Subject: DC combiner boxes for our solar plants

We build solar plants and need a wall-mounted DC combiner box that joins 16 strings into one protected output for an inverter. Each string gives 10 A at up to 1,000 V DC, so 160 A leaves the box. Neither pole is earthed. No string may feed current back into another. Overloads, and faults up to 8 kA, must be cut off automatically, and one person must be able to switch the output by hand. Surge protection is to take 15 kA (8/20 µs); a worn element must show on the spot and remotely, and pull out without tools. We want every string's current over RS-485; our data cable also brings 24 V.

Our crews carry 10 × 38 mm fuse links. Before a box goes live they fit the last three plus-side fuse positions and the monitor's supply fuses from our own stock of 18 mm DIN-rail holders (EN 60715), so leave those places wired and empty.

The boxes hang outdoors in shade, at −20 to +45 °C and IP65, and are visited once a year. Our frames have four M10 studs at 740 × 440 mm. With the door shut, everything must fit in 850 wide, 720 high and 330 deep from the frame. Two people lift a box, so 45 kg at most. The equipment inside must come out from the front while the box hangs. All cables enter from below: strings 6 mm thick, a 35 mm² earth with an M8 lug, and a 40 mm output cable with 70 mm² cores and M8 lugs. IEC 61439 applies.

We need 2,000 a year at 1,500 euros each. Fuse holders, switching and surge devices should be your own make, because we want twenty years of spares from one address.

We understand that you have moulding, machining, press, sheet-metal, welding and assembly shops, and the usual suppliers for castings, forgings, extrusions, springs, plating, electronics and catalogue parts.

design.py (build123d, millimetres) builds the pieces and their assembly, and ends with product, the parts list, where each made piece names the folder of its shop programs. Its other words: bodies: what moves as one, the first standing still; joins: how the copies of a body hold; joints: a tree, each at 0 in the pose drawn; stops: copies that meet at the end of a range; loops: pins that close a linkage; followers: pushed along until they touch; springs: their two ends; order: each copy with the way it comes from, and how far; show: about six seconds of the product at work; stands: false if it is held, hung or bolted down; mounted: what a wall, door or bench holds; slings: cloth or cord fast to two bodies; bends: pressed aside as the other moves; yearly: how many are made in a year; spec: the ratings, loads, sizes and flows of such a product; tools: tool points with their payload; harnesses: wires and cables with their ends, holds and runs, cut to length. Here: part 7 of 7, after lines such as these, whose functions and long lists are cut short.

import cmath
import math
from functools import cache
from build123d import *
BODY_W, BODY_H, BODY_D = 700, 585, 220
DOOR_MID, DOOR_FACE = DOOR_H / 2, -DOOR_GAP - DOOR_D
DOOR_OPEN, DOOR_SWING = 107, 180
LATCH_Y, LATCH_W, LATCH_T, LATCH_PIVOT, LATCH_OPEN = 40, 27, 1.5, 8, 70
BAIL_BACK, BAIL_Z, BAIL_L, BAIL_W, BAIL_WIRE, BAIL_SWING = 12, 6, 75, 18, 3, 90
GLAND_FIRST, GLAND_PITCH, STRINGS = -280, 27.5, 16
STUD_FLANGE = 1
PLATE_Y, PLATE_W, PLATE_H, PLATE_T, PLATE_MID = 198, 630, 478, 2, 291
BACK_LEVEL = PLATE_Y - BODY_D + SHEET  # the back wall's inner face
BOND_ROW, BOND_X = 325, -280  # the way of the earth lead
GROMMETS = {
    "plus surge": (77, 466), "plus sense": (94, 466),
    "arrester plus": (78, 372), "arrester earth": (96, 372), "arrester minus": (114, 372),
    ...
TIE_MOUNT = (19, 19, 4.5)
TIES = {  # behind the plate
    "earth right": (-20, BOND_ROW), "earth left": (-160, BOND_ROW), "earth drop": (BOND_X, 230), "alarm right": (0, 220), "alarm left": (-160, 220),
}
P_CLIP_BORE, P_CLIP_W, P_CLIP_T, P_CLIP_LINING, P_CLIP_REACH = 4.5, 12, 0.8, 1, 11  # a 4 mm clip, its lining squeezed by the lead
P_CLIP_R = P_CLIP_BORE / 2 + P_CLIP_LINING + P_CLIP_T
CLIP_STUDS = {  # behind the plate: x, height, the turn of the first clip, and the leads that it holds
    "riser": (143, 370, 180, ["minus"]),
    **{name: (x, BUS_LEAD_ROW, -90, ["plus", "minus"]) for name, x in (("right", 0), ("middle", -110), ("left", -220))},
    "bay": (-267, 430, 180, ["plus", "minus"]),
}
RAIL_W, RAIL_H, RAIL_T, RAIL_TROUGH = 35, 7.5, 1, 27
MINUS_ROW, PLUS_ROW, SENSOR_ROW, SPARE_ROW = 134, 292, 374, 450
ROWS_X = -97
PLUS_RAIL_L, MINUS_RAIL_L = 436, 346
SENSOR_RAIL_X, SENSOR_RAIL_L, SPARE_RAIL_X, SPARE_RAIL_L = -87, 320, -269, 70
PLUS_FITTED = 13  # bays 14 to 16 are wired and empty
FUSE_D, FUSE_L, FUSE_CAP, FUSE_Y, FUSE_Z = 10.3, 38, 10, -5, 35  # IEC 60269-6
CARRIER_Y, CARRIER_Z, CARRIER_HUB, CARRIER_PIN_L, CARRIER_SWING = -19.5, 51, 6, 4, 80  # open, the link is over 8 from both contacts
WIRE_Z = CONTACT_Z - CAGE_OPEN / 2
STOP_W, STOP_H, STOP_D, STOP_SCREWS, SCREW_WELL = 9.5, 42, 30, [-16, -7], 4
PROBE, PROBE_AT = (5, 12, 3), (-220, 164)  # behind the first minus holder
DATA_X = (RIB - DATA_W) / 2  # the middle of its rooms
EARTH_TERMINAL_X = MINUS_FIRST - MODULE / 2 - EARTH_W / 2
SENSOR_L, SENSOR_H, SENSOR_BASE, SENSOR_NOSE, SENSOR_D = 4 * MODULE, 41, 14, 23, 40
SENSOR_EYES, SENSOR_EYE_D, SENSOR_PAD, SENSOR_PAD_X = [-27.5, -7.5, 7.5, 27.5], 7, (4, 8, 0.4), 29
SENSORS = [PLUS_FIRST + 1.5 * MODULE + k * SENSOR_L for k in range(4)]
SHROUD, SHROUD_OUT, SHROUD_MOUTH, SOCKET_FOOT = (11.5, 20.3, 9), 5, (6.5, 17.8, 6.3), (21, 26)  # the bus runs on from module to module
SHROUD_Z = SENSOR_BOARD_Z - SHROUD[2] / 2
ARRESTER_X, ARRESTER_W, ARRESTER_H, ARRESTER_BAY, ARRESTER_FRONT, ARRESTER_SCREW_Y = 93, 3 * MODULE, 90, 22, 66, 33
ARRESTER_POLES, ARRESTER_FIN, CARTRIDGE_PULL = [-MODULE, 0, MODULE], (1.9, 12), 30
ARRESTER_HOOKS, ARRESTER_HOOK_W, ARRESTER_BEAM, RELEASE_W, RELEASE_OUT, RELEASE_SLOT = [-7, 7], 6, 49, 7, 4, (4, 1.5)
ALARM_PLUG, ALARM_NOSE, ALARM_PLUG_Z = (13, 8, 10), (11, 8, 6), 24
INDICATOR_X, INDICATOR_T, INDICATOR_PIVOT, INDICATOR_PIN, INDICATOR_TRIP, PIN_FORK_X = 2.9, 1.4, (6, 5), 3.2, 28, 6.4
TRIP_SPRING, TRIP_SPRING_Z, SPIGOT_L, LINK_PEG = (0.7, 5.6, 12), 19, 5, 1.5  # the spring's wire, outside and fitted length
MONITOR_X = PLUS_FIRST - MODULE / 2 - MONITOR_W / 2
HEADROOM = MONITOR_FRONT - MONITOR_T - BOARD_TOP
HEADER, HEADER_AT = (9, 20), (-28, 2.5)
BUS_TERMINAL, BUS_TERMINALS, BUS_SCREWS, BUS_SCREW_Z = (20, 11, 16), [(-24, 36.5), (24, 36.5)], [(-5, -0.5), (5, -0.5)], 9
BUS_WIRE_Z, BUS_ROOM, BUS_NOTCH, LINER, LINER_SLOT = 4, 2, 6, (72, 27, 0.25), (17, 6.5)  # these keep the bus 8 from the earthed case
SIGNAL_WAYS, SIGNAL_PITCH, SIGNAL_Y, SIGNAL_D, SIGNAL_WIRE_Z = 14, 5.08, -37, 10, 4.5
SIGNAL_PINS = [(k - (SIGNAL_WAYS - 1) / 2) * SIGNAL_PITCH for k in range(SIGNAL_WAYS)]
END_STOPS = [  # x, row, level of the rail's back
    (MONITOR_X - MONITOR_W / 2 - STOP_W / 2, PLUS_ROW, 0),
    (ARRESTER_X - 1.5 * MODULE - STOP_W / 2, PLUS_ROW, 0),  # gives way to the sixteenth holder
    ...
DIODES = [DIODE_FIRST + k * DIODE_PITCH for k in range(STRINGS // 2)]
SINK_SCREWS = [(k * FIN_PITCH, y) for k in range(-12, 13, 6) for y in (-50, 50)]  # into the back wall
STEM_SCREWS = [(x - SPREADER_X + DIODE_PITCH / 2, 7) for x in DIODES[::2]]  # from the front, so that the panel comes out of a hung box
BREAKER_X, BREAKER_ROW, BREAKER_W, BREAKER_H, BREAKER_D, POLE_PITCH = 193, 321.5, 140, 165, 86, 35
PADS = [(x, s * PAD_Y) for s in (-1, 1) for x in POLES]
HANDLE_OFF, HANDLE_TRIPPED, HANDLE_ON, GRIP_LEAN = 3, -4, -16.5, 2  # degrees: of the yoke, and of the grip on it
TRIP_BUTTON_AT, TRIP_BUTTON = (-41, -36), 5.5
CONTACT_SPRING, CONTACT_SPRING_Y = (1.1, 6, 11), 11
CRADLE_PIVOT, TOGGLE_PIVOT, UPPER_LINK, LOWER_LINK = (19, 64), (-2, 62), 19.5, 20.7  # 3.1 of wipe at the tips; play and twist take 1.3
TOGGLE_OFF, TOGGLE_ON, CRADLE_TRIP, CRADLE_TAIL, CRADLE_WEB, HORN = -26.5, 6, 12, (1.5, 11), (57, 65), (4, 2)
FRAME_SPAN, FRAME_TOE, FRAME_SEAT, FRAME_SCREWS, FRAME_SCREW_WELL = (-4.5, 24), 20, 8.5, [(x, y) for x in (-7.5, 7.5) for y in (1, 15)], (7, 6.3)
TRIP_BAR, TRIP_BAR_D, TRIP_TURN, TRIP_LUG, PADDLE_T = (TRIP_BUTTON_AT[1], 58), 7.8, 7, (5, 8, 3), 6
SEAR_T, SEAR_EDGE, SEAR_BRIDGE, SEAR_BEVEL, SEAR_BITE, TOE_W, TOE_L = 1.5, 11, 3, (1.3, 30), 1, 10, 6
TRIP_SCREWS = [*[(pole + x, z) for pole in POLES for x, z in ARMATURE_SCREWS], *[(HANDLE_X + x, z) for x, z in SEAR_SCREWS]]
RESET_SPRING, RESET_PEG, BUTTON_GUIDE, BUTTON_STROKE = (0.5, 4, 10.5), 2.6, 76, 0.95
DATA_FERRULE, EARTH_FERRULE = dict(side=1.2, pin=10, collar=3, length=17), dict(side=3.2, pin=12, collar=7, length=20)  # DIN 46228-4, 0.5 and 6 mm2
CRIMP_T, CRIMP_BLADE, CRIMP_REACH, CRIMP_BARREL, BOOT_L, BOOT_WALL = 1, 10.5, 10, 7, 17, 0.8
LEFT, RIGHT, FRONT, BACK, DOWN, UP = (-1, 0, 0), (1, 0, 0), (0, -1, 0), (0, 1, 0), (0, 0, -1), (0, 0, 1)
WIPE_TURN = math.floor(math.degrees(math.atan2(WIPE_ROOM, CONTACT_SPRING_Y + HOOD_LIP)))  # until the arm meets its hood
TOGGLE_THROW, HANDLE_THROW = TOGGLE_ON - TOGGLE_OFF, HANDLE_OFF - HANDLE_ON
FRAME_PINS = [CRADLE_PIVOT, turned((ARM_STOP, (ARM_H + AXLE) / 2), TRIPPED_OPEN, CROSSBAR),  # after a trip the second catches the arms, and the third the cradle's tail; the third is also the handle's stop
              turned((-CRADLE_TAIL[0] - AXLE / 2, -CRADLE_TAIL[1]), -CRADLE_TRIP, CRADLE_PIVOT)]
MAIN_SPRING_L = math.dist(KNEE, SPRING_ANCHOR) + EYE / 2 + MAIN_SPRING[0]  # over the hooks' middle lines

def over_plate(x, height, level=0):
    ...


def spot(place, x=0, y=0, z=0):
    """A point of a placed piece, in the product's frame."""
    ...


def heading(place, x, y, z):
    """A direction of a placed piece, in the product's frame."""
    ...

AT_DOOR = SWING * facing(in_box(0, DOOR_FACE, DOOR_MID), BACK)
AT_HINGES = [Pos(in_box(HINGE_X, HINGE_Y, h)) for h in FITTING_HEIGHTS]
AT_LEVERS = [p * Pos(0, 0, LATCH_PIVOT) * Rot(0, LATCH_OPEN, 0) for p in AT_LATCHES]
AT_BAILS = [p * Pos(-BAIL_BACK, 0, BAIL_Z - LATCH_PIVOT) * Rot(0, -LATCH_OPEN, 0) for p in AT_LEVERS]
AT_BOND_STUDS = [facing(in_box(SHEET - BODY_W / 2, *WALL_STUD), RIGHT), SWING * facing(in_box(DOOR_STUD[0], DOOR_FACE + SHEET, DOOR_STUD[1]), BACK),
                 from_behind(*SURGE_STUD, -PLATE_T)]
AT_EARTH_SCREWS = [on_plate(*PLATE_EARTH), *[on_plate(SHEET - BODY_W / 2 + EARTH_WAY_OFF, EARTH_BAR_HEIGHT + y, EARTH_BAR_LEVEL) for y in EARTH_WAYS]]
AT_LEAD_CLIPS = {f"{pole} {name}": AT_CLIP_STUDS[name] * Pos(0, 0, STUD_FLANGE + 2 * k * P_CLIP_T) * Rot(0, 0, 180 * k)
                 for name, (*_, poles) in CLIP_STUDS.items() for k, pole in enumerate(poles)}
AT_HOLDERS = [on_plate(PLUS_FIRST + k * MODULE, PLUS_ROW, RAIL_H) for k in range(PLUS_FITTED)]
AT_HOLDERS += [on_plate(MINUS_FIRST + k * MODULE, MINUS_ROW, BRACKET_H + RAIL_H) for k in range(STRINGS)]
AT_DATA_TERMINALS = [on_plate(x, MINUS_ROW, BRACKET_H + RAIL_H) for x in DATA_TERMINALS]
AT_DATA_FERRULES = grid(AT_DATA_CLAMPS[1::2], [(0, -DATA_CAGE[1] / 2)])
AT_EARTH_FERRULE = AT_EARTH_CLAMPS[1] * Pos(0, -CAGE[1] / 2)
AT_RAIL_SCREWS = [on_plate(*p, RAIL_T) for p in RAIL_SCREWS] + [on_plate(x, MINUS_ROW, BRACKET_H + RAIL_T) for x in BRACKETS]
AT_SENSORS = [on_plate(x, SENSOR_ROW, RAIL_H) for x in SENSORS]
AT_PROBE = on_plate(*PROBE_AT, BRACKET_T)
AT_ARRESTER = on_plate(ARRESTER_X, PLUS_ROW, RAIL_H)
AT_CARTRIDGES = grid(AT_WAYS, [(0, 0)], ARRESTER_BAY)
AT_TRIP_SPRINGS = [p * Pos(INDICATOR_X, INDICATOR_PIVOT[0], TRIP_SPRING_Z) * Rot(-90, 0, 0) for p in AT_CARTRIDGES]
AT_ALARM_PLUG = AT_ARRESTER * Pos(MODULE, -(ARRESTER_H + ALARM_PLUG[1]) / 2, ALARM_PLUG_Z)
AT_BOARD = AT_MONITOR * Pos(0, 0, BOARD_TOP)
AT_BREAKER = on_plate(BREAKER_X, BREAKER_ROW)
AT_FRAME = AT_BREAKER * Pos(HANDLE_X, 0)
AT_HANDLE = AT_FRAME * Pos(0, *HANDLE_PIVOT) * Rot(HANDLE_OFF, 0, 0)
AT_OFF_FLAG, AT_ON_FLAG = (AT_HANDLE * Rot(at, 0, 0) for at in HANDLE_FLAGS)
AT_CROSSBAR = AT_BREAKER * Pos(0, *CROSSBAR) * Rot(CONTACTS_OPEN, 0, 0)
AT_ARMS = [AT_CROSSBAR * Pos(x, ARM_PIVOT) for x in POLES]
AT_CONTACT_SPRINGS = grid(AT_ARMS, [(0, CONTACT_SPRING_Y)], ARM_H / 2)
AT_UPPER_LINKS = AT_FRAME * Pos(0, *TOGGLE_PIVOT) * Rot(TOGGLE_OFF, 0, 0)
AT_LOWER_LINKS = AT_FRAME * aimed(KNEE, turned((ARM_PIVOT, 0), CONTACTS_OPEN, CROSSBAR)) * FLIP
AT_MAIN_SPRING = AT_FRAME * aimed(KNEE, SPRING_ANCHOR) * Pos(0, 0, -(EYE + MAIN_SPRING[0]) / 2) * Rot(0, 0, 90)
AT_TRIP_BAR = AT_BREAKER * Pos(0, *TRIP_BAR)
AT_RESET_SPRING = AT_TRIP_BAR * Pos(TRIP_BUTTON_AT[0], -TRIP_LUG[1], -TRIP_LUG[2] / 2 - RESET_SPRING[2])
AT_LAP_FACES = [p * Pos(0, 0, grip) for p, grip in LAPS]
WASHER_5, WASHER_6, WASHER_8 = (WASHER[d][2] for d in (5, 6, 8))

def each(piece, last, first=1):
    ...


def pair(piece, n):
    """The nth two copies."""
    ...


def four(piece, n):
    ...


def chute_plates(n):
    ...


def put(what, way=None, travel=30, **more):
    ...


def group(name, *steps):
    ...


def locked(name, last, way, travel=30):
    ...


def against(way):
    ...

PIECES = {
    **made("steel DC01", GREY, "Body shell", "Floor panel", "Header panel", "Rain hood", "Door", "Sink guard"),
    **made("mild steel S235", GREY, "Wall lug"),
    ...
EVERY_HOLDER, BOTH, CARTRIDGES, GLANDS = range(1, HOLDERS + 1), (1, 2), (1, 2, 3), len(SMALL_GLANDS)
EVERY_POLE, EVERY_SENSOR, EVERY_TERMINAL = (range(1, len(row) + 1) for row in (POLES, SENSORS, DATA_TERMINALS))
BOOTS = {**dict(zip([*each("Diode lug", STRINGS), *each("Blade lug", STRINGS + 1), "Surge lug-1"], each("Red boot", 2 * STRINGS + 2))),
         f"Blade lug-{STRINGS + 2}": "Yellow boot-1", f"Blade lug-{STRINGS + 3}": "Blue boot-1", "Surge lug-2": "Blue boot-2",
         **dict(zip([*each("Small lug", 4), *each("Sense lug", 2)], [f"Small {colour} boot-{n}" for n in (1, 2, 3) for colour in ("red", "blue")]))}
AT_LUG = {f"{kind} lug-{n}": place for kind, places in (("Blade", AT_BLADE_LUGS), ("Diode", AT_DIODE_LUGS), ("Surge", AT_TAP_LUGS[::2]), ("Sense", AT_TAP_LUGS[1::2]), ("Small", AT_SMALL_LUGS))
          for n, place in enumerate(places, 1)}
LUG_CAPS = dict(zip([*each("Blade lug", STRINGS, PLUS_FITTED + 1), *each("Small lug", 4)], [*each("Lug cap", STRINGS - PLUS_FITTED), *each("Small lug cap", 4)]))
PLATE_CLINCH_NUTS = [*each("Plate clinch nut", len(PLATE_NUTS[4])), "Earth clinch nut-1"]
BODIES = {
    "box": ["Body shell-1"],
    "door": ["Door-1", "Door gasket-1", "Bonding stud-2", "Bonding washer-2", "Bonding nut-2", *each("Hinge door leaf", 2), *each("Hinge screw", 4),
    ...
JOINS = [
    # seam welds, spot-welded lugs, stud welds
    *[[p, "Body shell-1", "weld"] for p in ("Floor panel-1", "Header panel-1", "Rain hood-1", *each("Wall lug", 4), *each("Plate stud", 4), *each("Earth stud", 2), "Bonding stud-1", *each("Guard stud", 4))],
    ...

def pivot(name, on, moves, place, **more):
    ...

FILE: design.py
JOINTS = [
    {"name": "door", "type": "hinge", "on": "box", "moves": "door", "at": spot(AT_HINGES[0]), "axis": DOWN, "range": [-DOOR_OPEN, DOOR_SWING - DOOR_OPEN], "holds_by": "hand"},
    {"name": "breaker", "type": "hinge", "on": "box", "moves": "breaker handle", "at": spot(AT_HANDLE), "axis": LEFT, "range": [0, HANDLE_THROW],
     "holds_by": ["Main spring-1", "Handle yoke-1"]},
    pivot("cradle", "box", "cradle", AT_FRAME * Pos(0, *CRADLE_PIVOT), range=[-CRADLE_TRIP, 0],
          after={"breaker": HANDLE_THROW, "toggle": TOGGLE_THROW, "trip": BUTTON_STROKE}),
    pivot("toggle", "cradle", "upper links", AT_UPPER_LINKS, range=[0, TOGGLE_THROW], after={"breaker": HANDLE_THROW, "cradle": 0}),
    pivot("knee", "upper links", "lower links", AT_LOWER_LINKS),
    pivot("crossbar", "box", "crossbar", AT_CROSSBAR),
    *[pivot(f"wipe {n}", "crossbar", f"arm {n}", p, range=[0, WIPE_TURN]) for n, p in enumerate(AT_ARMS, 1)],
    pivot("trip bar", "box", "trip bar", AT_TRIP_BAR, range=[0, TRIP_TURN]),
    {"name": "trip", "type": "slide", "on": "box", "moves": "trip button", "at": spot(AT_BREAKER, *TRIP_BUTTON_AT, BUTTON_GUIDE), "axis": BACK, "range": [0, BUTTON_STROKE]},
    # a lever swings freely only while it is open; shut, the door's gasket holds it past centre through the bail
    *[{"name": f"latch {n}", "type": "hinge", "on": "box", "moves": f"lever {n}", "at": spot(p), "axis": heading(p, 0, 1, 0), "range": [-LATCH_OPEN, 0], "holds_by": "hand"}
      for n, p in enumerate(AT_LEVERS, 1)],
    *[{"name": f"bail {n}", "type": "hinge", "on": f"lever {n}", "moves": f"bail {n}", "at": spot(p), "axis": heading(p, 0, -1, 0),
       "range": [-LATCH_OPEN, BAIL_SWING - LATCH_OPEN], "after": {f"latch {n}": -LATCH_OPEN}, "holds_by": "hand"} for n, p in enumerate(AT_BAILS, 1)],
    *[{"name": f"cartridge {n}", "type": "slide", "on": "box", "moves": f"cartridge {n}", "at": spot(AT_ARRESTER, x, 0, ARRESTER_BAY), "axis": FRONT,
       "range": [0, CARTRIDGE_PULL], "comes_out": True, "holds_by": [f"Blade socket-{2 * n}", f"Plug blade-{2 * n}"]} for n, x in enumerate(ARRESTER_POLES, 1)],
    # link and varistor don't catch: low-melting solder joins them until the varistor overheats, and the lever then moves once only
    *[pivot(f"disconnect {n}", f"cartridge {n}", f"disconnector {n}", p * Pos(INDICATOR_X, *INDICATOR_PIVOT), range=[0, INDICATOR_TRIP],
            holds_by=[f"Solder link-{n}", f"Varistor-{n}"]) for n, p in enumerate(AT_CARTRIDGES, 1)],
    *[{"name": f"fuse {n}", "type": "hinge", "on": "box", "moves": f"carrier {n}", "at": spot(p, 0, CARRIER_Y, CARRIER_Z), "axis": RIGHT,
       "range": [0, CARRIER_SWING], "holds_by": [f"Upper contact-{n}", f"Fuse link-{n}"]} for n, p in enumerate(AT_HOLDERS, 1)],
]

STOPS = [
    {"joint": "breaker", "at": 0, "between": ["Reset pin-1", "Cradle-1"]},
    {"joint": "breaker", "at": HANDLE_THROW, "between": ["Handle yoke-1", "Frame pin-3"]},
    {"joint": "cradle", "at": 0, "between": ["Cradle-1", "Sear plate-1"]},
    {"joint": "cradle", "at": -CRADLE_TRIP, "between": ["Cradle-1", "Frame pin-3"]},
    *[{"joint": "toggle", "at": at, "between": ["Lower link-1", "Cradle-1"]} for at in (0, TOGGLE_THROW)],
    {"joint": "trip", "at": 0, "between": ["Trip button-1", "Breaker cover-1"]},
    {"joint": "trip bar", "at": TRIP_TURN, "between": ["Trip bar-1", "Breaker base-1"]},
    {"joint": "door", "at": -DOOR_OPEN, "between": ["Door gasket-1", "Body shell-1"]},
    {"joint": "door", "at": DOOR_SWING - DOOR_OPEN, "between": ["Hinge door leaf-1", "Hinge body leaf-1"]},
    *[{"joint": f"latch {n}", "at": at, "between": [f"Latch lever-{n}", f"Latch base-{n}"]} for n in BOTH for at in (-LATCH_OPEN, 0)],
    *[{"joint": f"cartridge {n}", "at": 0, "between": [f"Cartridge case-{n}", "Arrester housing-1"]} for n in CARTRIDGES],
    *[{"joint": f"disconnect {n}", "at": INDICATOR_TRIP, "between": [f"Indicator lever-{n}", f"Alarm switch-{n}"]} for n in CARTRIDGES],  # the switch then gives 0.25
    *[{"joint": f"fuse {n}", "at": at, "between": [f"Fuse carrier-{n}", f"Holder left shell-{n}"]} for n in EVERY_HOLDER for at in (0, CARRIER_SWING)],
]


def sprung(copy, place, length, start, end):
    return {"copy": copy, "from": [start, spot(place)], "to": [end, spot(place, 0, 0, length)]}


SPRINGS = [
    sprung("Main spring-1", AT_MAIN_SPRING, MAIN_SPRING_L, "upper links", "breaker handle"),
    sprung("Reset spring-1", AT_RESET_SPRING, RESET_SPRING[2], "box", "trip bar"),
    *[sprung(f"Contact spring-{n}", p, CONTACT_SPRING[2], f"arm {n}", "crossbar") for n, p in enumerate(AT_CONTACT_SPRINGS, 1)],
    *[sprung(f"Disconnect spring-{n}", p, TRIP_SPRING[2], f"disconnector {n}", f"cartridge {n}") for n, p in enumerate(AT_TRIP_SPRINGS, 1)],
]

FOLLOWERS = [
    {"joint": "trip bar", "between": ["Trip bar-1", "Trip button-1"], "toward": -1},
    *[{"joint": f"wipe {n}", "between": [f"Moving tip-{n}", f"Fixed tip-{n}"], "toward": -1} for n in EVERY_POLE],
]


def holder_steps(n):
    """One fuse holder, laid up in its left shell."""
    clamps = [group(f"{side} clamp {n}", put(f"{side} contact-{n}"), put(f"Terminal cage-{k}", way, 12), put(f"Cage screw-{k}", FRONT, 15))
              for side, k, way in (("Lower", 2 * n - 1, DOWN), ("Upper", 2 * n, UP))]
    carrier = group(f"carrier {n}", put(f"Fuse carrier-{n}"), put(f"Indicator lamp-{n}", RIGHT, 15), put(f"Indicator lens-{n}", FRONT, 5), put(f"Fuse link-{n}", UP, 50),
                    put(f"@Lower clamp {n}", BACK), put(f"@Upper clamp {n}", BACK))
    return [*clamps, carrier, group(f"holder {n}", put(f"Holder left shell-{n}"), put(f"Rail catch-{n}", RIGHT, 20), put(f"@carrier {n}", RIGHT, 20), put(f"Holder right shell-{n}", RIGHT, 20))]


def snapped_on(what, place):
    """Hung on the rail's upper lip and swung home."""
    return put(what, turn={"at": spot(place, 0, RAIL_W / 2), "axis": LEFT, "angle": 7}, path=[[0, 0, 2.5], [0, -80, 0]])


def along_rail(what, x, end):
    """Slid on from the rail's end at x = end."""
    return put(what, LEFT if end < x else RIGHT, abs(end - x) + 45)


PLUS_END, MINUS_END = ROWS_X - PLUS_RAIL_L / 2, ROWS_X - MINUS_RAIL_L / 2
WAY_OUT = BODY_D + 30
UNDER_LINTEL = [[0, -35, 0], [0, 0, DOOR_MID - PLATE_MID], [0, -WAY_OUT, 0]]
OFF_WALL = [[0, -40, 0], [50, 0, 0], [0, -WAY_OUT, 0]]
DOOR_IN, DOOR_ALONG = heading(AT_DOOR, 0, 0, 1), heading(AT_DOOR, 1, 0, 0)

BOX_STEPS = [
    put("Body shell-1"), *[put(each(nut, 4), path=[[x, 0, 0], [0, -WAY_OUT, 0]]) for nut, x in (("Hinge blind nut", 60), ("Latch nut", -60))],
    put(each("Sink nut", len(SINK_SCREWS)), FRONT, WAY_OUT), put("Floor panel-1", DOWN, 60), put("Header panel-1", UP, 90), put("Rain hood-1", UP, 50), put([*each("Wall lug", 4), *each("Guard stud", 4)], BACK),
    put(each("Plate stud", 4), path=UNDER_LINTEL),
    *[put(p, path=[[17, 0, 0], *OFF_WALL]) for p in (each("Earth stud", 2), "Bonding stud-1", "Bonding washer-1", "Bonding nut-1")],
    group("earth bar", put("Earth bar-1"), put("Site earth stud-1", LEFT), *[put(f"Site earth {p}-1", RIGHT) for p in ("washer", "lock washer", "nut")]),
    *[put(p, path=[[12.5, 0, 0], *OFF_WALL]) for p in ("@earth bar", each("Earth nut", 2))],
    *[put(each(f"Earth {p}", len(AT_EARTH_SCREWS), 2), path=OFF_WALL) for p in ("washer", "lock washer", "screw")],
    *[put([f"Gland body-{n}", f"Gland seal-{n}", f"Gland cap-{n}"], DOWN) for n in range(1, GLANDS + 1)], put(each("Gland locknut", GLANDS), UP),
    *[step for gland in ("Earth gland", "Output gland") for step in (put([f"{gland} {p}-1" for p in ("body", "seal", "cap")], DOWN, 40), put(f"{gland} locknut-1", UP, 40))],
    *[put([f"Breather-{n}", f"Breather seal-{n}"], way) for n, way in zip(BOTH, (LEFT, RIGHT))],
    *[put(f"Breather locknut-{n}", path=[[x, 0, 0], [0, 0, -60], [0, -WAY_OUT, 0]]) for n, x in ((1, 60), (2, -60))],
    *[put([f"Latch base-{n}", f"Latch lever-{n}", f"Latch bail-{n}"], RIGHT) for n in BOTH], *locked("Latch", 4, RIGHT, 10),
    put(each("Plate spacer", 4), path=UNDER_LINTEL),
]

MONITOR_STEPS = [
    group("board", put("Monitor board-1"), put(["Display-1", "Ribbon header-1", *each("Monitor key", 3), *each("Bus terminal", 2)], FRONT),
          put("Signal terminal-1", FRONT), put([*each("Signal screw", SIGNAL_WAYS), *each("Bus screw", 4)], FRONT), put("Monitor supply-1", BACK)),
    group("monitor cover", put("Monitor cover-1"), put("Monitor liner-1", path=[[0, 0, -5], [0, 50, 0]])),
    group("monitor", put("Monitor base-1"), *[put(f"Cover nut-{n}", path=[[0, 0, z], [0, -60, 0]]) for n, z in ((1, 10), (2, -10))],
          put("Monitor clip-1", BACK), put(each("Clip screw", 2), FRONT, 60), put(each("Standoff", 4), FRONT, 60),
          put(each("Standoff screw", 4), BACK), put("@board", FRONT, 50), put(each("Board screw", 4), FRONT), put("@monitor cover", FRONT, 60),
          put("Cover screw-1", DOWN), put("Cover screw-2", UP)),
]

TERMINAL_STEPS = [
    *[step for n in EVERY_TERMINAL for step in (
        group(f"data clamps {n}", put(f"Data bar-{n}"), *map(put, pair("Data cage", n), (DOWN, UP)), put(pair("Data screw", n), FRONT)),
        group(f"data terminal {n}", put(f"Data housing-{n}"), put(f"@data clamps {n}", RIGHT)))],
    group("earth terminal", put("Earth foot-1"), put("Earth claw-1", BACK), put("Claw nut-1", RIGHT), put("Earth bridge-1", FRONT), *locked("Claw", 1, FRONT, 40),
          *map(put, each("Earth cage", 2), (DOWN, UP)), put(each("Earth cage screw", 2), FRONT), *map(put, each("Earth shell", 2), (RIGHT, LEFT))),
]

SENSOR_STEPS = [
    *[step for n in EVERY_SENSOR for step in (
        group(f"sensor board {n}", put(f"Sensor board-{n}"), put(four("Hall sensor", n), FRONT), put([f"Sensor header-{n}", f"Sensor socket-{n}"], BACK)),
        group(f"sensor {n}", put(f"Sensor upper half-{n}"), put(four("Sensor core", n), DOWN), put(f"@sensor board {n}", DOWN), put(f"Sensor lower half-{n}", DOWN)))],
    group("sensor bar", put("@sensor 1"), *[put(f"@sensor {n}", RIGHT) for n in EVERY_SENSOR[1:]], put("Sensor end cap-1", RIGHT)),
]

ARRESTER_STEPS = [
    *[step for n in CARTRIDGES for step in (
        group(f"line {n}", put(f"Line strap-{n}"), put(f"Blade socket-{2 * n}", FRONT), put(f"Arrester cage-{n}", UP, 12), put(f"Arrester screw-{n}", FRONT, 15)),
        group(f"fused lead {n}", put(f"Cartridge braid-{n}"), put([f"Plug blade-{2 * n - 1}", f"Solder link-{n}"], LEFT)),
        group(f"indicator {n}", put(f"Indicator lever-{n}"), put(f"Disconnect spring-{n}", UP)),
        group(f"cartridge {n}", put(f"Cartridge chassis-{n}"), put(f"Varistor-{n}", LEFT), put(f"@fused lead {n}", RIGHT), put(f"Plug blade-{2 * n}", RIGHT),
              put(f"@indicator {n}", RIGHT), put(f"Cartridge case-{n}", FRONT, 50)))],
    group("star", put("Star bar-1"), put(each("Blade socket", 6)[::2], FRONT)),
    group("alarm", put("Alarm board-1"), put(each("Alarm switch", 3), UP), put("Alarm header-1", DOWN)),
    group("arrester", put("Arrester floor-1"), *[put(f"@{p}", FRONT) for p in ("line 1", "line 2", "line 3", "star", "alarm")],
          put("Arrester housing-1", FRONT, 50), put("Alarm terminal-1", DOWN)),
]


def from_inside(n):
    """The nth two pivot rivets come in between two cheeks, and are pushed outward into their holes."""
    return [put(rivet, path=[[x, 0, 0], [0, -60, 0]]) for rivet, x in zip(pair("Pivot rivet", n), (5, -5))]


def pole_steps(n):
    """A pole's brazed conductors and its arc chute."""
    return [group(f"line side {n}", put(f"Fixed contact-{n}"), put(f"Fixed tip-{n}", FRONT), put(f"Riser shield-{n}", DOWN)),
            group(f"load side {n}", put(f"Heater strap-{n}"), put(f"Bimetal-{n}", FRONT), put(f"Magnet yoke-{n}", BACK), put(f"Pole shunt-{n}", FRONT),
                  put(f"Contact arm-{n}", FRONT), put(f"Moving tip-{n}", UNDER_HOOD)),
            group(f"chute {n}", put(f"Chute cheek-{2 * n - 1}"), put(chute_plates(n), RIGHT), put(f"Chute cheek-{2 * n}", RIGHT))]


UNDER_HOOD = heading(AT_CROSSBAR, 0, 0, -1)
INTO_HOOD = [[0, 2.4, 0], [8.6 * v for v in UNDER_HOOD], [0, 40, 0]]
BREAKER_STEPS = [
    *[step for n in EVERY_POLE for step in pole_steps(n)],
    group("frame", put("Mechanism frame-1"), put(each("Frame nut", len(FRAME_SCREWS)), FRONT, 70), *from_inside(2)),
    group("knee", put("Knee pin-1"), *[step for link in ("Lower link", "Upper link") for step in map(put, each(link, 2), (LEFT, RIGHT))]),
    group("toggle", put("@knee"), put("Cradle-1", heading(AT_UPPER_LINKS, 0, 0, 1), 40), *from_inside(1)),  # pins, cam and sear are greased
    group("handle", put("Handle yoke-1"), put("Reset pin-1", RIGHT), put("Breaker handle-1", RIGHT),
          put("Off flag-1", heading(AT_OFF_FLAG, 0, 0, 1)), put("On flag-1", heading(AT_ON_FLAG, 0, 0, 1))),
    group("trip bar", put("Trip bar-1"), put(each("Setting screw", 4), DOWN),  # set through the load terminals of the shut breaker, then sealed with varnish
          put(["Sear plate-1", *each("Armature", 4)], UP), put(each("Trip screw", len(TRIP_SCREWS)), UP)),
    group("mechanism", put("Crossbar-1"), put(each("Contact spring", 4), UNDER_HOOD), *[put(f"@load side {n}", path=INTO_HOOD) for n in EVERY_POLE[1:]],
          *[put(p, path=[[POLE_PITCH / 2, 0, 0], [0, 40, 0]]) for p in each("Arm pin", 3, 2)], put("@trip bar", FRONT, 60),
          put("@toggle", path=[[0, 0, 2 * SEAR_BITE], [0, -60, 0]]), put("Drive pin-1", LEFT, 2 * POLE_PITCH),  # through the first hood, while that is empty
          put(each("Drive clip", 2), heading(AT_CROSSBAR, 0, 1, 0), 50),
          put("@load side 1", turn={"at": spot(AT_CONTACT_SPRINGS[0], 0, CONTACT_SPRING[1] / 2), "axis": RIGHT, "angle": 6}, path=INTO_HOOD[1:]),  # tilted past its setting screw
          put("Arm pin-1", LEFT),
          put("@frame", path=[[0, 0, 5.5], [0, 80, 0]]), put(each("Frame pin", len(FRAME_PINS)), RIGHT, 40), put("Main spring-1", heading(AT_MAIN_SPRING, 0, 0, 1), 50),
          put("@handle", heading(AT_HANDLE, 0, 0, 1), 50)),
    group("breaker", put(each("Pad nut", len(PADS))), put("Breaker base-1", BACK),  # moulded round them
          *[put(f"@{unit} {n}", FRONT, 60) for unit in ("line side", "chute") for n in EVERY_POLE],
          put(each("Strap screw", 4), FRONT, 60), put("Reset spring-1", FRONT), put("@mechanism", FRONT, 80), put(each("Strap screw", 8, 5), FRONT, 60),
          *locked("Frame", len(FRAME_SCREWS), BACK), put(each("Well seal", len(FRAME_SCREWS)), in_place="poured"), put("Back insulator-1", BACK),
          put("Trip button-1", FRONT), put("Breaker cover-1", FRONT, 90), put(each("Case screw", 6), FRONT, 40)),
]

BRACKET_STEPS = [group(f"bracket {n}", put(f"Rail bracket-{n}"), put(f"Bracket nut-{n}", BACK, 40)) for n in BOTH]

BAR_STEPS = [
    *[group(lug, put(lug), put(boot, heading(AT_LUG[lug], 0, 1, 0), 10), *([put(LUG_CAPS[lug], heading(AT_LUG[lug], 0, -1, 0), 20)] if lug in LUG_CAPS else []))
      for lug, boot in BOOTS.items()],
    group("top bar", put("Plus busbar-1"), put("Top sleeve-1", RIGHT, 210), put(each("Tap bolt", 2), BACK), put(["@Surge lug-1", "@Sense lug-1"], FRONT), put(each("Tap nut", 2), FRONT)),
    group("post", put(each("Post insert", 2)), put("Post insulator-1", in_place="poured")),
    group("drop bar", put("Drop busbar-1"), put("Drop sleeve-1", UP, 310)),
    group("comb", put("Minus busbar-1"), put(each("Tap bolt", 4, 3), BACK), put(["@Surge lug-2", "@Sense lug-2"], FRONT), put(each("Tap nut", 4, 3), FRONT)),
    *[group(f"{pole} tail", put(f"{pole} tail-1"), put(f"{pole} sleeve-1", in_place="threaded")) for pole in ("Plus", "Minus")],
]

PANEL = group(
    "panel", put("Mounting plate-1"), put(each("Clip stud", len(CLIP_STUDS)), BACK), put(PLATE_CLINCH_NUTS, BACK),
    put([*each("Row label", 2), *each("Output label", 2), "Earth label-1"], FRONT), put(each("Grommet", len(GROMMETS)), FRONT),
    *[put(f"Earth {p}-1", FRONT) for p in ("washer", "lock washer", "screw")], put(["@bracket 1", "@bracket 2"], FRONT), *locked("Bracket", 4, FRONT, 40),
    *[put(f"Bonding {p}-3", BACK) for p in ("stud", "washer", "nut")], put(each("Tie mount", len(TIES)), BACK), put("Temperature probe-1", FRONT, 40),
    put(["Plus rail-1", "Minus rail-1", "Sensor rail-1", "Spare rail-1"], FRONT), *locked("Rail", len(AT_RAIL_SCREWS), FRONT),
    put("@post", FRONT), put("Post washer-1", BACK), *locked("Post", 1, BACK),
    put("Heat spreader-1", FRONT, 40), *locked("Spreader", 4, FRONT), put(each("Diode module", 8), FRONT),  # on a film of thermal paste
    *[put(each(f"Module {p}", 16), FRONT, 40) for p in ("washer", "lock washer", "screw")], put("Diode barrier-1", FRONT),
    snapped_on("@arrester", AT_ARRESTER),
    *[put(f"@cartridge {n}", FRONT, 40) for n in CARTRIDGES],
    along_rail("End stop-2", END_STOPS[1][0], PLUS_END),
    *[snapped_on(f"@holder {n}", p) for n, p in enumerate(AT_HOLDERS, 1)],
    along_rail("@monitor", MONITOR_X, PLUS_END),  # its clip also snaps on and off from the front
    put("End stop-1", LEFT), put("End stop-4", RIGHT),
    along_rail("@earth terminal", EARTH_TERMINAL_X, MINUS_END), *[snapped_on(f"@data terminal {n}", p) for n, p in enumerate(AT_DATA_TERMINALS, 1)], put("End stop-3", LEFT),
    put("End stop-5", LEFT, SPARE_RAIL_L + STOP_W),
    snapped_on("@sensor bar", AT_SENSORS[0]),
    put(each("End stop screw", 10), FRONT), put([*each("Data ferrule", 4), "Earth ferrule-1"], path=[[0, 0, 25], [0, -60, 0]]),
    put("@breaker", FRONT, 100), *locked("Breaker", 4, FRONT, 100),
    put(each("Pole bridge", 2), UP), put(["@Minus tail"], DOWN), put(["@Plus tail"], DOWN), put(each("Output tail", 2), DOWN),
    put(each("Pad washer", 8), FRONT, 70), put(each("Pad screw", 8), FRONT, 80), put(each("Port cap", 4), FRONT), put(each("Bridge cover", 2), UP, 15),
    put("@comb", path=[[0, 0, 13], [0, -60, 0]]), put("Link busbar-1", FRONT), put("@drop bar", RIGHT), put("@top bar", FRONT), put(each("@Diode lug", STRINGS), FRONT),
    *[put([*each(f"Cathode {p}", 8), *each(f"Anode {p}", STRINGS), f"Post {p}-2"], FRONT) for p in ("washer", "lock washer", "screw")],
    put(each("Bar bolt", 6), BACK, 22), put(each("Bar washer", 6), FRONT), put(each("Bar lock washer", 6), FRONT), put(each("Bar nut", 6), FRONT),
    put(each("@Blade lug", STRINGS), path=[[0, 0, CRIMP_BLADE + 1], [0, -60, 0]]), put(each("@Blade lug", STRINGS + 3, STRINGS + 1), path=[[0, 0, BOOT_L], [0, -60, 0]]),
    put(each("@Small lug", 4), FRONT),
    *[put(clip, BACK) for clip in each("Lead clip", len(AT_LEAD_CLIPS))], put(each("Clip nut", len(CLIP_STUDS)), BACK),
    put([*each("Lower barrier", 3), "Upper barrier-1"], FRONT, 90),
)

CLOSING_STEPS = [
    group("sink", put("Heat sink-1"), put("Sink gasket-1", FRONT), put(each("Sink spacer", len(SINK_SCREWS)), FRONT)), put("@sink", BACK), *locked("Sink", len(SINK_SCREWS), BACK, 50),
    put("Sink guard-1", BACK, 60), put(each("Guard nut", 4), BACK),
    put("@panel", path=UNDER_LINTEL), put(each("Plate nut", 4), path=[[0, -100, 0], *UNDER_LINTEL[1:]]),
    put(each("Stem screw", len(STEM_SCREWS)), FRONT, WAY_OUT),  # with thread lock, and thermal paste between stem and sink
    group("door", put("Door-1"), put("Bonding stud-2", DOOR_IN), put("Door gasket-1", DOOR_IN), put("Bonding washer-2", DOOR_IN), put("Bonding nut-2", DOOR_IN),
          put(each("Latch keeper", 2), DOOR_ALONG), put(each("Keeper screw", 4), DOOR_ALONG), put(each("Keeper nut", 4), against(DOOR_ALONG), 8),
          *[put([f"Hinge door leaf-{n}", f"Hinge body leaf-{n}", f"Hinge pin-{n}"], against(DOOR_ALONG)) for n in BOTH],
          put(each("Hinge screw", 4), against(DOOR_ALONG)), put(each("Hinge nut", 4), DOOR_ALONG, 8)),
    put("@door", LEFT), put(each("Hinge wall screw", 4), LEFT),  # with thread lock
]


def latched(angle):
    """Both levers at this angle from shut, with the bails' ends level with the keepers' hooks."""
    turn = math.radians(angle)
    lift = BAIL_BACK * math.sin(turn) + (LATCH_PIVOT - BAIL_Z) * (1 - math.cos(turn))
    dip = math.degrees(math.asin(lift / BAIL_L))
    return {name: round(value, 1) for n in BOTH for name, value in ((f"latch {n}", angle - LATCH_OPEN), (f"bail {n}", angle - dip - LATCH_OPEN))}


TIPPED = (2, PLUS_FITTED, PLUS_FITTED + 2, 2 * PLUS_FITTED)
SERVICED = {**{f"fuse {n}": CARRIER_SWING for n in TIPPED}, "cartridge 2": CARTRIDGE_PULL}
SHOW = [
    {"move": {"disconnect 2": INDICATOR_TRIP}, "seconds": 0.2},  # a worn varistor drops out: its window turns red, and the finger lands on the switch
    {"move": SERVICED, "seconds": 0.8},
    {"move": {"disconnect 2": 0}, "seconds": 0.1},
    {"move": dict.fromkeys(SERVICED, 0), "seconds": 0.7},
    {"move": {"breaker": HANDLE_THROW}, "seconds": 0.3},
    {"move": {"toggle": TOGGLE_THROW, "cradle": 0}, "seconds": 0.1},
    {"move": {"door": -DOOR_OPEN}, "seconds": 1.4},
    *[{"move": latched(angle), "seconds": 0.15} for angle in (LATCH_OPEN, 45, 30, 15, 0, 15, 30, 45, LATCH_OPEN)],
    {"move": {f"bail {n}": 0 for n in BOTH}, "seconds": 0.2},
    {"move": {"door": 0}, "seconds": 1.4},
    {"move": {"trip": BUTTON_STROKE}, "seconds": 0.1},
    {"move": {"cradle": -CRADLE_TRIP, "toggle": 24, "breaker": HANDLE_OFF - HANDLE_TRIPPED}, "seconds": 0.1},  # tripped: the handle stands midway
    {"move": {"cradle": -CRADLE_TRIP / 2, "toggle": 11.5, "breaker": 3.9}, "seconds": 0.2},  # pulled to off, its pin presses the cradle home
    {"move": {"cradle": 0, "toggle": 0, "breaker": 0}, "seconds": 0.2},
    {"move": {"trip": 0}, "seconds": 0.1},
]

# Supplies and what they reach:
#   strings 1 to 16, 1000 V 10 A each: gland, fuse, red lead through a Hall sensor, diode, plus bar; back by the comb and the minus fuse
#   bus, 1000 V 160 A: two breaker poles in series on each side, output tails; taps to the arrester and to the empty bay of the monitor's fuses
#     that bay and plus bays 14 to 16 must get their fuse holders before the box goes live: until then their leads end in capped lugs, and have no fuse
#   each breaker pole: heater strap, braided shunt, contact arm, the two tips, fixed contact
#   24 V 0.2 A from the field terminals, with RS-485: monitor; it feeds the sensors by the ribbon, and reads the probe and the arrester's contact
#   earth: the site's 35 mm2 by the M20 gland to the M8 stud, earth bar and body; from the bar 16 mm2 to the plate's stud behind the arrester, and 6 mm2 to the earth terminal
#     leads from that stud to the arrester, from the body to the door, and from the plate to the monitor, whose board earths its case by a standoff
def wire_end(on, by, place, way, **more):
    return {"on": on, "by": by, "at": spot(place), "out": heading(place, *way), **more}


def lug_end(lug, on=None):
    """A lug, crimped on once its wire is threaded; it hangs on the wire if its bay is empty."""
    return wire_end(on or lug, "crimp lug", AT_LUG[lug] * Pos(0, CRIMP_BARREL), (0, 1, 0), drawn=BOOTS[lug], fitted_in_place=True)


def ferrule_end(ferrule, cage, place, side, length, **_):
    return wire_end(cage, "crimp ferrule", place * Pos(0, length, -side / 2), (0, 1, 0), drawn=ferrule, fitted_in_place=True)


def signal_end(first, last):
    x = (SIGNAL_PINS[first - 1] + SIGNAL_PINS[last - 1]) / 2
    return wire_end("Signal terminal-1", "ferrule", AT_BOARD * Pos(x, SIGNAL_Y - SIGNAL_D / 2, SIGNAL_WIRE_Z), (0, -1, 0), row=RIGHT, pitch=SIGNAL_PITCH)


def arrester_end(pole):
    return lug_end(f"Blade lug-{STRINGS + pole + 1}", f"Arrester cage-{pole + 1}")


def stud_end(n, way):
    place = AT_BOND_STUDS[n - 1] * Pos(0, 0, STUD_FLANGE + WASHER_6)
    return wire_end(f"Bonding stud-{n}", "ring M6", place, way, row=heading(place, 0, 0, 1))


def screw_end(n, way, **more):
    return wire_end(f"Earth washer-{n}", "ring M5", AT_EARTH_SCREWS[n - 1] * Pos(0, 0, WASHER_5), way, row=FRONT, **more)


def dive(grommet):
    return [(*GROMMETS[grommet], level) for level in (10, -3)]


def rise(grommet):
    return dive(grommet)[::-1]


def behind(*points):
    return [(*p, BACK_LEVEL + 5) for p in points]


def tie(name):
    at = over_plate(*TIES[name], -PLATE_T - TIE_MOUNT[2] - (4 if name.startswith("earth") else 2.5))
    return {"tie": f"Tie mount-{list(TIES).index(name) + 1}", "at": list(at), "along": DOWN if name.endswith("drop") else LEFT}


HOLDS = {**{name: tie(name) for name in TIES},
         **{name: {"by": f"Lead clip-{n}", "at": spot(place, P_CLIP_REACH, 0, P_CLIP_R), "along": UP if name.endswith(("riser", "bay")) else LEFT}
            for n, (name, place) in enumerate(AT_LEAD_CLIPS.items(), 1)}}


def lead(name, start, finish, route, *wires, after="Upper barrier-1", length=0, cover=None, **more):
    """A harness of one run, dressed along its route unless it has a free length.

    route: names of ties and clips, and (x, height, level) on the plate; wires: (net, size and colour, amps).
    """
    via = ["a", length]
    for p in route:
        via += [p, 0] if p in HOLDS else [list(over_plate(*p))]
    return {"name": name, "after": after, "ends": {"a": start, "b": finish}, "holds": {p: HOLDS[p] for p in route if p in HOLDS},
            "runs": [{"via": [*via, "b"], "dressed": not length, **({"cover": cover} if cover else {})}],
            "wires": [[net, f"a.{n}", f"b.{n}", size, amps] for n, (net, size, amps) in enumerate(wires, 1)], **more}


def string_lead(k):
    """From bay k through its sensor; the two leads of a diode module cross and loop to opposite sides."""
    eye, x, low = SENSORS[k // 4] + SENSOR_EYES[k % 4], DIODES[k // 2], RAIL_H + WIRE_Z
    if k % 2:
        loop = [(x + 1, 395, low + 4), (x - 12, 405, 44), (x - 26, 418, 52), (x - 32, 433, 51), (x - 28, 448.5, 42)]
    else:
        loop = [(x - 9, 396, low - 3), (x + 5, 402, 25), (x + 18, 408, 31), (x + 21, 423, 42)]
    route = [(eye, SENSOR_ROW + s * SENSOR_NOSE / 2, low) for s in (-1, 1)] + loop
    start = lug_end(f"Blade lug-{k + 1}", f"Terminal cage-{2 * k + 2}" if k < PLUS_FITTED else None)
    return lead(f"String {k + 1}", start, lug_end(f"Diode lug-{k + 1}", f"Diode module-{k // 2 + 1}"), route, (f"PV{k + 1}+", "6 mm2 red", 10))


# No fuse guards the bus leads ahead of their bay, so they are laid short-circuit-proof (IEC 61439-1, 8.6.4): 180 C wire, each in a glass-silicone sleeve, clipped apart
PLUS_SENSE, MINUS_SENSE = (f"2.5 mm2 {colour} silicone 1000 V" for colour in ("red", "black"))
BUS_MOUTHS = [AT_BOARD * Pos(x - math.copysign(BUS_TERMINAL[0] / 4, x), y + BUS_TERMINAL[1] / 2, BUS_WIRE_Z) for x, y in BUS_TERMINALS]
EARTH_END = ferrule_end("Earth ferrule-1", "Earth cage-2", AT_EARTH_FERRULE, **EARTH_FERRULE)
# The ribbon's spare length lies folded to and fro beside the monitor, at these heights and levels; without its tie
HANK_X, HANK = -322, [(299.5, 65), (318, 65), (345, 43), (382, 43), (382, 35.5), (340, 35.5), (340, 28), (SENSOR_ROW, 28)]
DATA_WIRES = [("+24V", "0.5 mm2 brown", 0.2), ("A", "0.5 mm2 blue", 0.05), ("B", "0.5 mm2 grey", 0.05), ("0V", "0.5 mm2 black", 0.2)]
DATA_LEAD = {  # sleeved down to where it fans out to the four terminals
    "name": "Data", "after": "Upper barrier-1",
    "ends": {"a": signal_end(2, 5),
             **{f"t{n}": ferrule_end(f"Data ferrule-{n}", f"Data cage-{2 * n}", p, **DATA_FERRULE) for n, p in enumerate(AT_DATA_FERRULES, 1)}},
    "holds": {"fan": {"at": list(over_plate(-250, 180, 59)), "along": [0.3, 0, -1]}},
    "runs": [{"via": ["a", 0, list(over_plate(-286, 230, 54)), list(over_plate(-266, 203, 56)), "fan"], "dressed": True, "cover": "sleeve"},
             *[{"via": ["fan", 0, f"t{n}"], "dressed": True} for n in EVERY_TERMINAL]],
    "wires": [[net, f"a.{pin}", f"t{n}.1", size, amps] for pin, n, (net, size, amps) in zip(EVERY_TERMINAL, EVERY_TERMINAL[::-1], DATA_WIRES)],
}

HARNESSES = [
    *[string_lead(k) for k in range(STRINGS)],
    lead("Arrester plus", lug_end("Surge lug-1", "Plus busbar-1"), arrester_end(0),
         [(69, 452, 46), (73, 452, 22), (77, 466, 11), *dive("plus surge")[1:], *behind((83, 450), (84, 388)), *rise("arrester plus"), (75, 361, 30.5)], ("DC+", "6 mm2 black", 0.01)),
    lead("Arrester minus", lug_end("Surge lug-2", "Minus busbar-1"), arrester_end(2),
         [(89, 223, 64), *dive("minus surge"), *behind((97, 238), (112, 292), (114, 356)), *rise("arrester minus"), (111, 361, 30.5)], ("DC-", "6 mm2 black", 0.01)),
    lead("Arrester earth", arrester_end(1), stud_end(3, (0.6, -0.8, 0)), [(93, 361, 30.5), *dive("arrester earth"), *behind((86, 359))], ("PE", "6 mm2 green-yellow", 0)),
    # two leads from behind the plate end on the earth bar
    lead("Plate bond", stud_end(3, LEFT), screw_end(4, (1, 1, 0), after="Plate nut-4"),
         ["earth right", "earth left", (BOND_X, BOND_ROW, -11), "earth drop", (BOND_X, 125, -11)], ("PE", "16 mm2 green-yellow", 0)),
    lead("Terminal earth", screw_end(3, (1, 0.7, 0), after="Plate nut-4"), EARTH_END,
         [*behind((-262, 112), (-236, 178)), *rise("earth"), (EARTH_TERMINAL_X, 190, 49), (EARTH_TERMINAL_X, 175, 59)], ("PE", "6 mm2 green-yellow", 0)),
    lead("Bus plus", lug_end("Sense lug-1", "Plus busbar-1"), lug_end("Small lug-1"),
         [(88, 452, 46), (91, 452, 22), (94, 466, 11), *dive("plus sense")[1:], *behind((96, 448)), (96, 408, -8), (68, 408, -8), (24, 364, -9),
          "plus right", "plus middle", "plus left", (-278, 364, -7), "plus bay", *behind((-277, 498)), *rise("bay plus")], ("DC+", PLUS_SENSE, 0.01), cover="sleeve"),
    lead("Bus minus", lug_end("Sense lug-2", "Minus busbar-1"), lug_end("Small lug-2"),
         [(109, 222, 64), *dive("minus sense"), *behind((122, 230), (132, 250)), "minus riser", (132, 395, -7), (76, 395, -7), (23, 342, -9),
          "minus right", "minus middle", "minus left", *behind((-256, 342), (-256, 375)), "minus bay", *behind((-257, 498)), *rise("bay minus"), (-258, 524, 23), (-269, 522.5, 31)],
         ("DC-", MINUS_SENSE, 0.01), cover="sleeve"),
    lead("Monitor plus", wire_end("Bus terminal-1", "ferrule", BUS_MOUTHS[0], (0, 1, 0)),
         lug_end("Small lug-3"), [(-278, 387, 52)], ("SENSE+", PLUS_SENSE, 0.01)),
    lead("Monitor minus", wire_end("Bus terminal-2", "ferrule", BUS_MOUTHS[1], (0, 1, 0)),
         lug_end("Small lug-4"), [(-252, 383, 52)], ("SENSE-", MINUS_SENSE, 0.01)),
    DATA_LEAD,
    lead("Alarm", wire_end("Alarm terminal-1", "screw", AT_ALARM_PLUG * Pos(0, -ALARM_PLUG[1] / 2), (0, -1, 0), row=RIGHT, pitch=3.81), signal_end(9, 10),
         [(102, 230, 29), (86, 230, 22), *dive("alarm"), *behind((64, 220)), "alarm right", "alarm left", (-225, 220, -8), *behind((-248, 225)), *rise("monitor"), (-256, 236, 45)],
         ("ALARM", "0.5 mm2 black", 0.01), ("0V", "0.5 mm2 black", 0.01)),
    lead("Probe", signal_end(12, 13), wire_end("Temperature probe-1", "lead", AT_PROBE * Pos(0, PROBE[1] / 2, PROBE[2] / 2), (0, 1, 0), row=RIGHT, pitch=1.5),
         [(-232, 222, 45), (-222, 198, 18)], ("NTC", "AWG26 black", 0.001), ("0V", "AWG26 black", 0.001)),
    lead("Monitor earth", signal_end(14, 14), screw_end(1, (-0.6, 0.8, 0)),
         [(-234, 242, 44), (-240, 247, 24), (-245, 249, 10)], ("PE", "0.75 mm2 green-yellow", 0)),
    lead("Sensor ribbon", wire_end("Ribbon header-1", "IDC 10", AT_BOARD * Pos(*HEADER_AT, HEADROOM), (0, 0, 1), row=UP, exit=LEFT),
         wire_end("Sensor header-1", "IDC 10", AT_SENSORS[0] * Pos(-SENSOR_L / 2 - SHROUD_OUT, 0, SHROUD_Z), (-1, 0, 0), row=UP, exit=FRONT),
         [*[(HANK_X, *p) for p in HANK], (-236.5, *HANK[-1])],
         cables=[{"kind": "ribbon 10-way", "from": "a", "to": "b", "amps": 0.2}]),
    lead("Door bond", *[stud_end(n, (0, -1, 0.5)) for n in BOTH],
         [(-320, 103, 132), (-292, 135, 160), (-306, 142, 195), (-350, 121, 236), (-377, 97, 252)], ("PE", "4 mm2 green-yellow flex", 0), after="Hinge wall screw-1", length=275),
]

product = {
    "name": "16-string DC PV combiner box",
    "yearly": 2000,
    "pieces": PIECES,
    "bodies": BODIES,
    "joins": JOINS,
    "joints": JOINTS,
    "stops": STOPS,
    "loops": [{"between": ["lower links", "arm 2"], "at": spot(AT_ARMS[1]), "axis": RIGHT}],
    "followers": FOLLOWERS,
    "springs": SPRINGS,
    "slings": [*[[f"Pole shunt-{n}", "box", f"arm {n}"] for n in EVERY_POLE],
               *[[f"Cartridge braid-{n}", f"cartridge {n}", f"disconnector {n}"] for n in CARTRIDGES]],
    "bends": [[f"{side} contact-{n}", f"Fuse link-{n}"] for n in TIPPED[::2] for side in ("Upper", "Lower")],  # every link spreads its jaws; one holder of each row is listed
    "order": [*BOX_STEPS, *[step for n in EVERY_HOLDER for step in holder_steps(n)], *MONITOR_STEPS, *TERMINAL_STEPS, *SENSOR_STEPS,
              *ARRESTER_STEPS, *BREAKER_STEPS, *BRACKET_STEPS, *BAR_STEPS, PANEL, *CLOSING_STEPS],
    "show": SHOW,
    "harnesses": HARNESSES,
    "stands": False,
    "mounted": each("Wall lug", 4),
    "spec": {
        "volts": 1000, "amps": 160, "ka": 10, "bil_kv": 6, "watts_lost": 255, "cooling": "AN", "ip": "IP65",
        "grams": 36900,
        "loads": [{"on": "Output tail-1", "newtons": 285, "way": DOWN, "at": spot(AT_LAP_FACES[4])},  # the pull on a 70 mm2 cable, IEC 60947-1
                  {"on": "Output tail-2", "newtons": 100, "way": RIGHT},  # 15 kA peak, 35 from the next tail
                  {"on": "Drop busbar-1", "newtons": 280, "way": RIGHT}],  # 15 kA peak, 48.5 from the fourth pole
        "swap": {"pull": FRONT, "grip": "Fuse carrier-1", "release": "fuse 1", "live": False, "tools": False},
        "mates": [["Spare rail-1", "DIN rail"], ["Plus rail-1", "DIN rail"], ["Holder left shell-1", "DIN foot", spot(AT_HOLDERS[0], -2), FRONT],
                  ["Arrester floor-1", "DIN foot", spot(AT_ARRESTER, ARRESTER_HOOKS[0]), FRONT], ["Sensor upper half-1", "DIN foot", spot(AT_SENSORS[0]), FRONT],
                  ["Data housing-2", "DIN foot", spot(AT_DATA_TERMINALS[1], DATA_X), FRONT],
                  ["Upper contact-1", "holder 10x38", spot(AT_HOLDERS[0], 0, FUSE_Y, FUSE_Z), UP],
                  ["Fuse link-1", "fuse 10x38"], ["Diode module-1", "module 20"], ["Heat spreader-1", "sink 20"],
                  ["Floor panel-1", "gland hole M16"], ["Floor panel-1", "gland hole M63"], ["Gland body-1", "gland M16"], ["Bar bolt-5", "stud M8"]],
    },
}
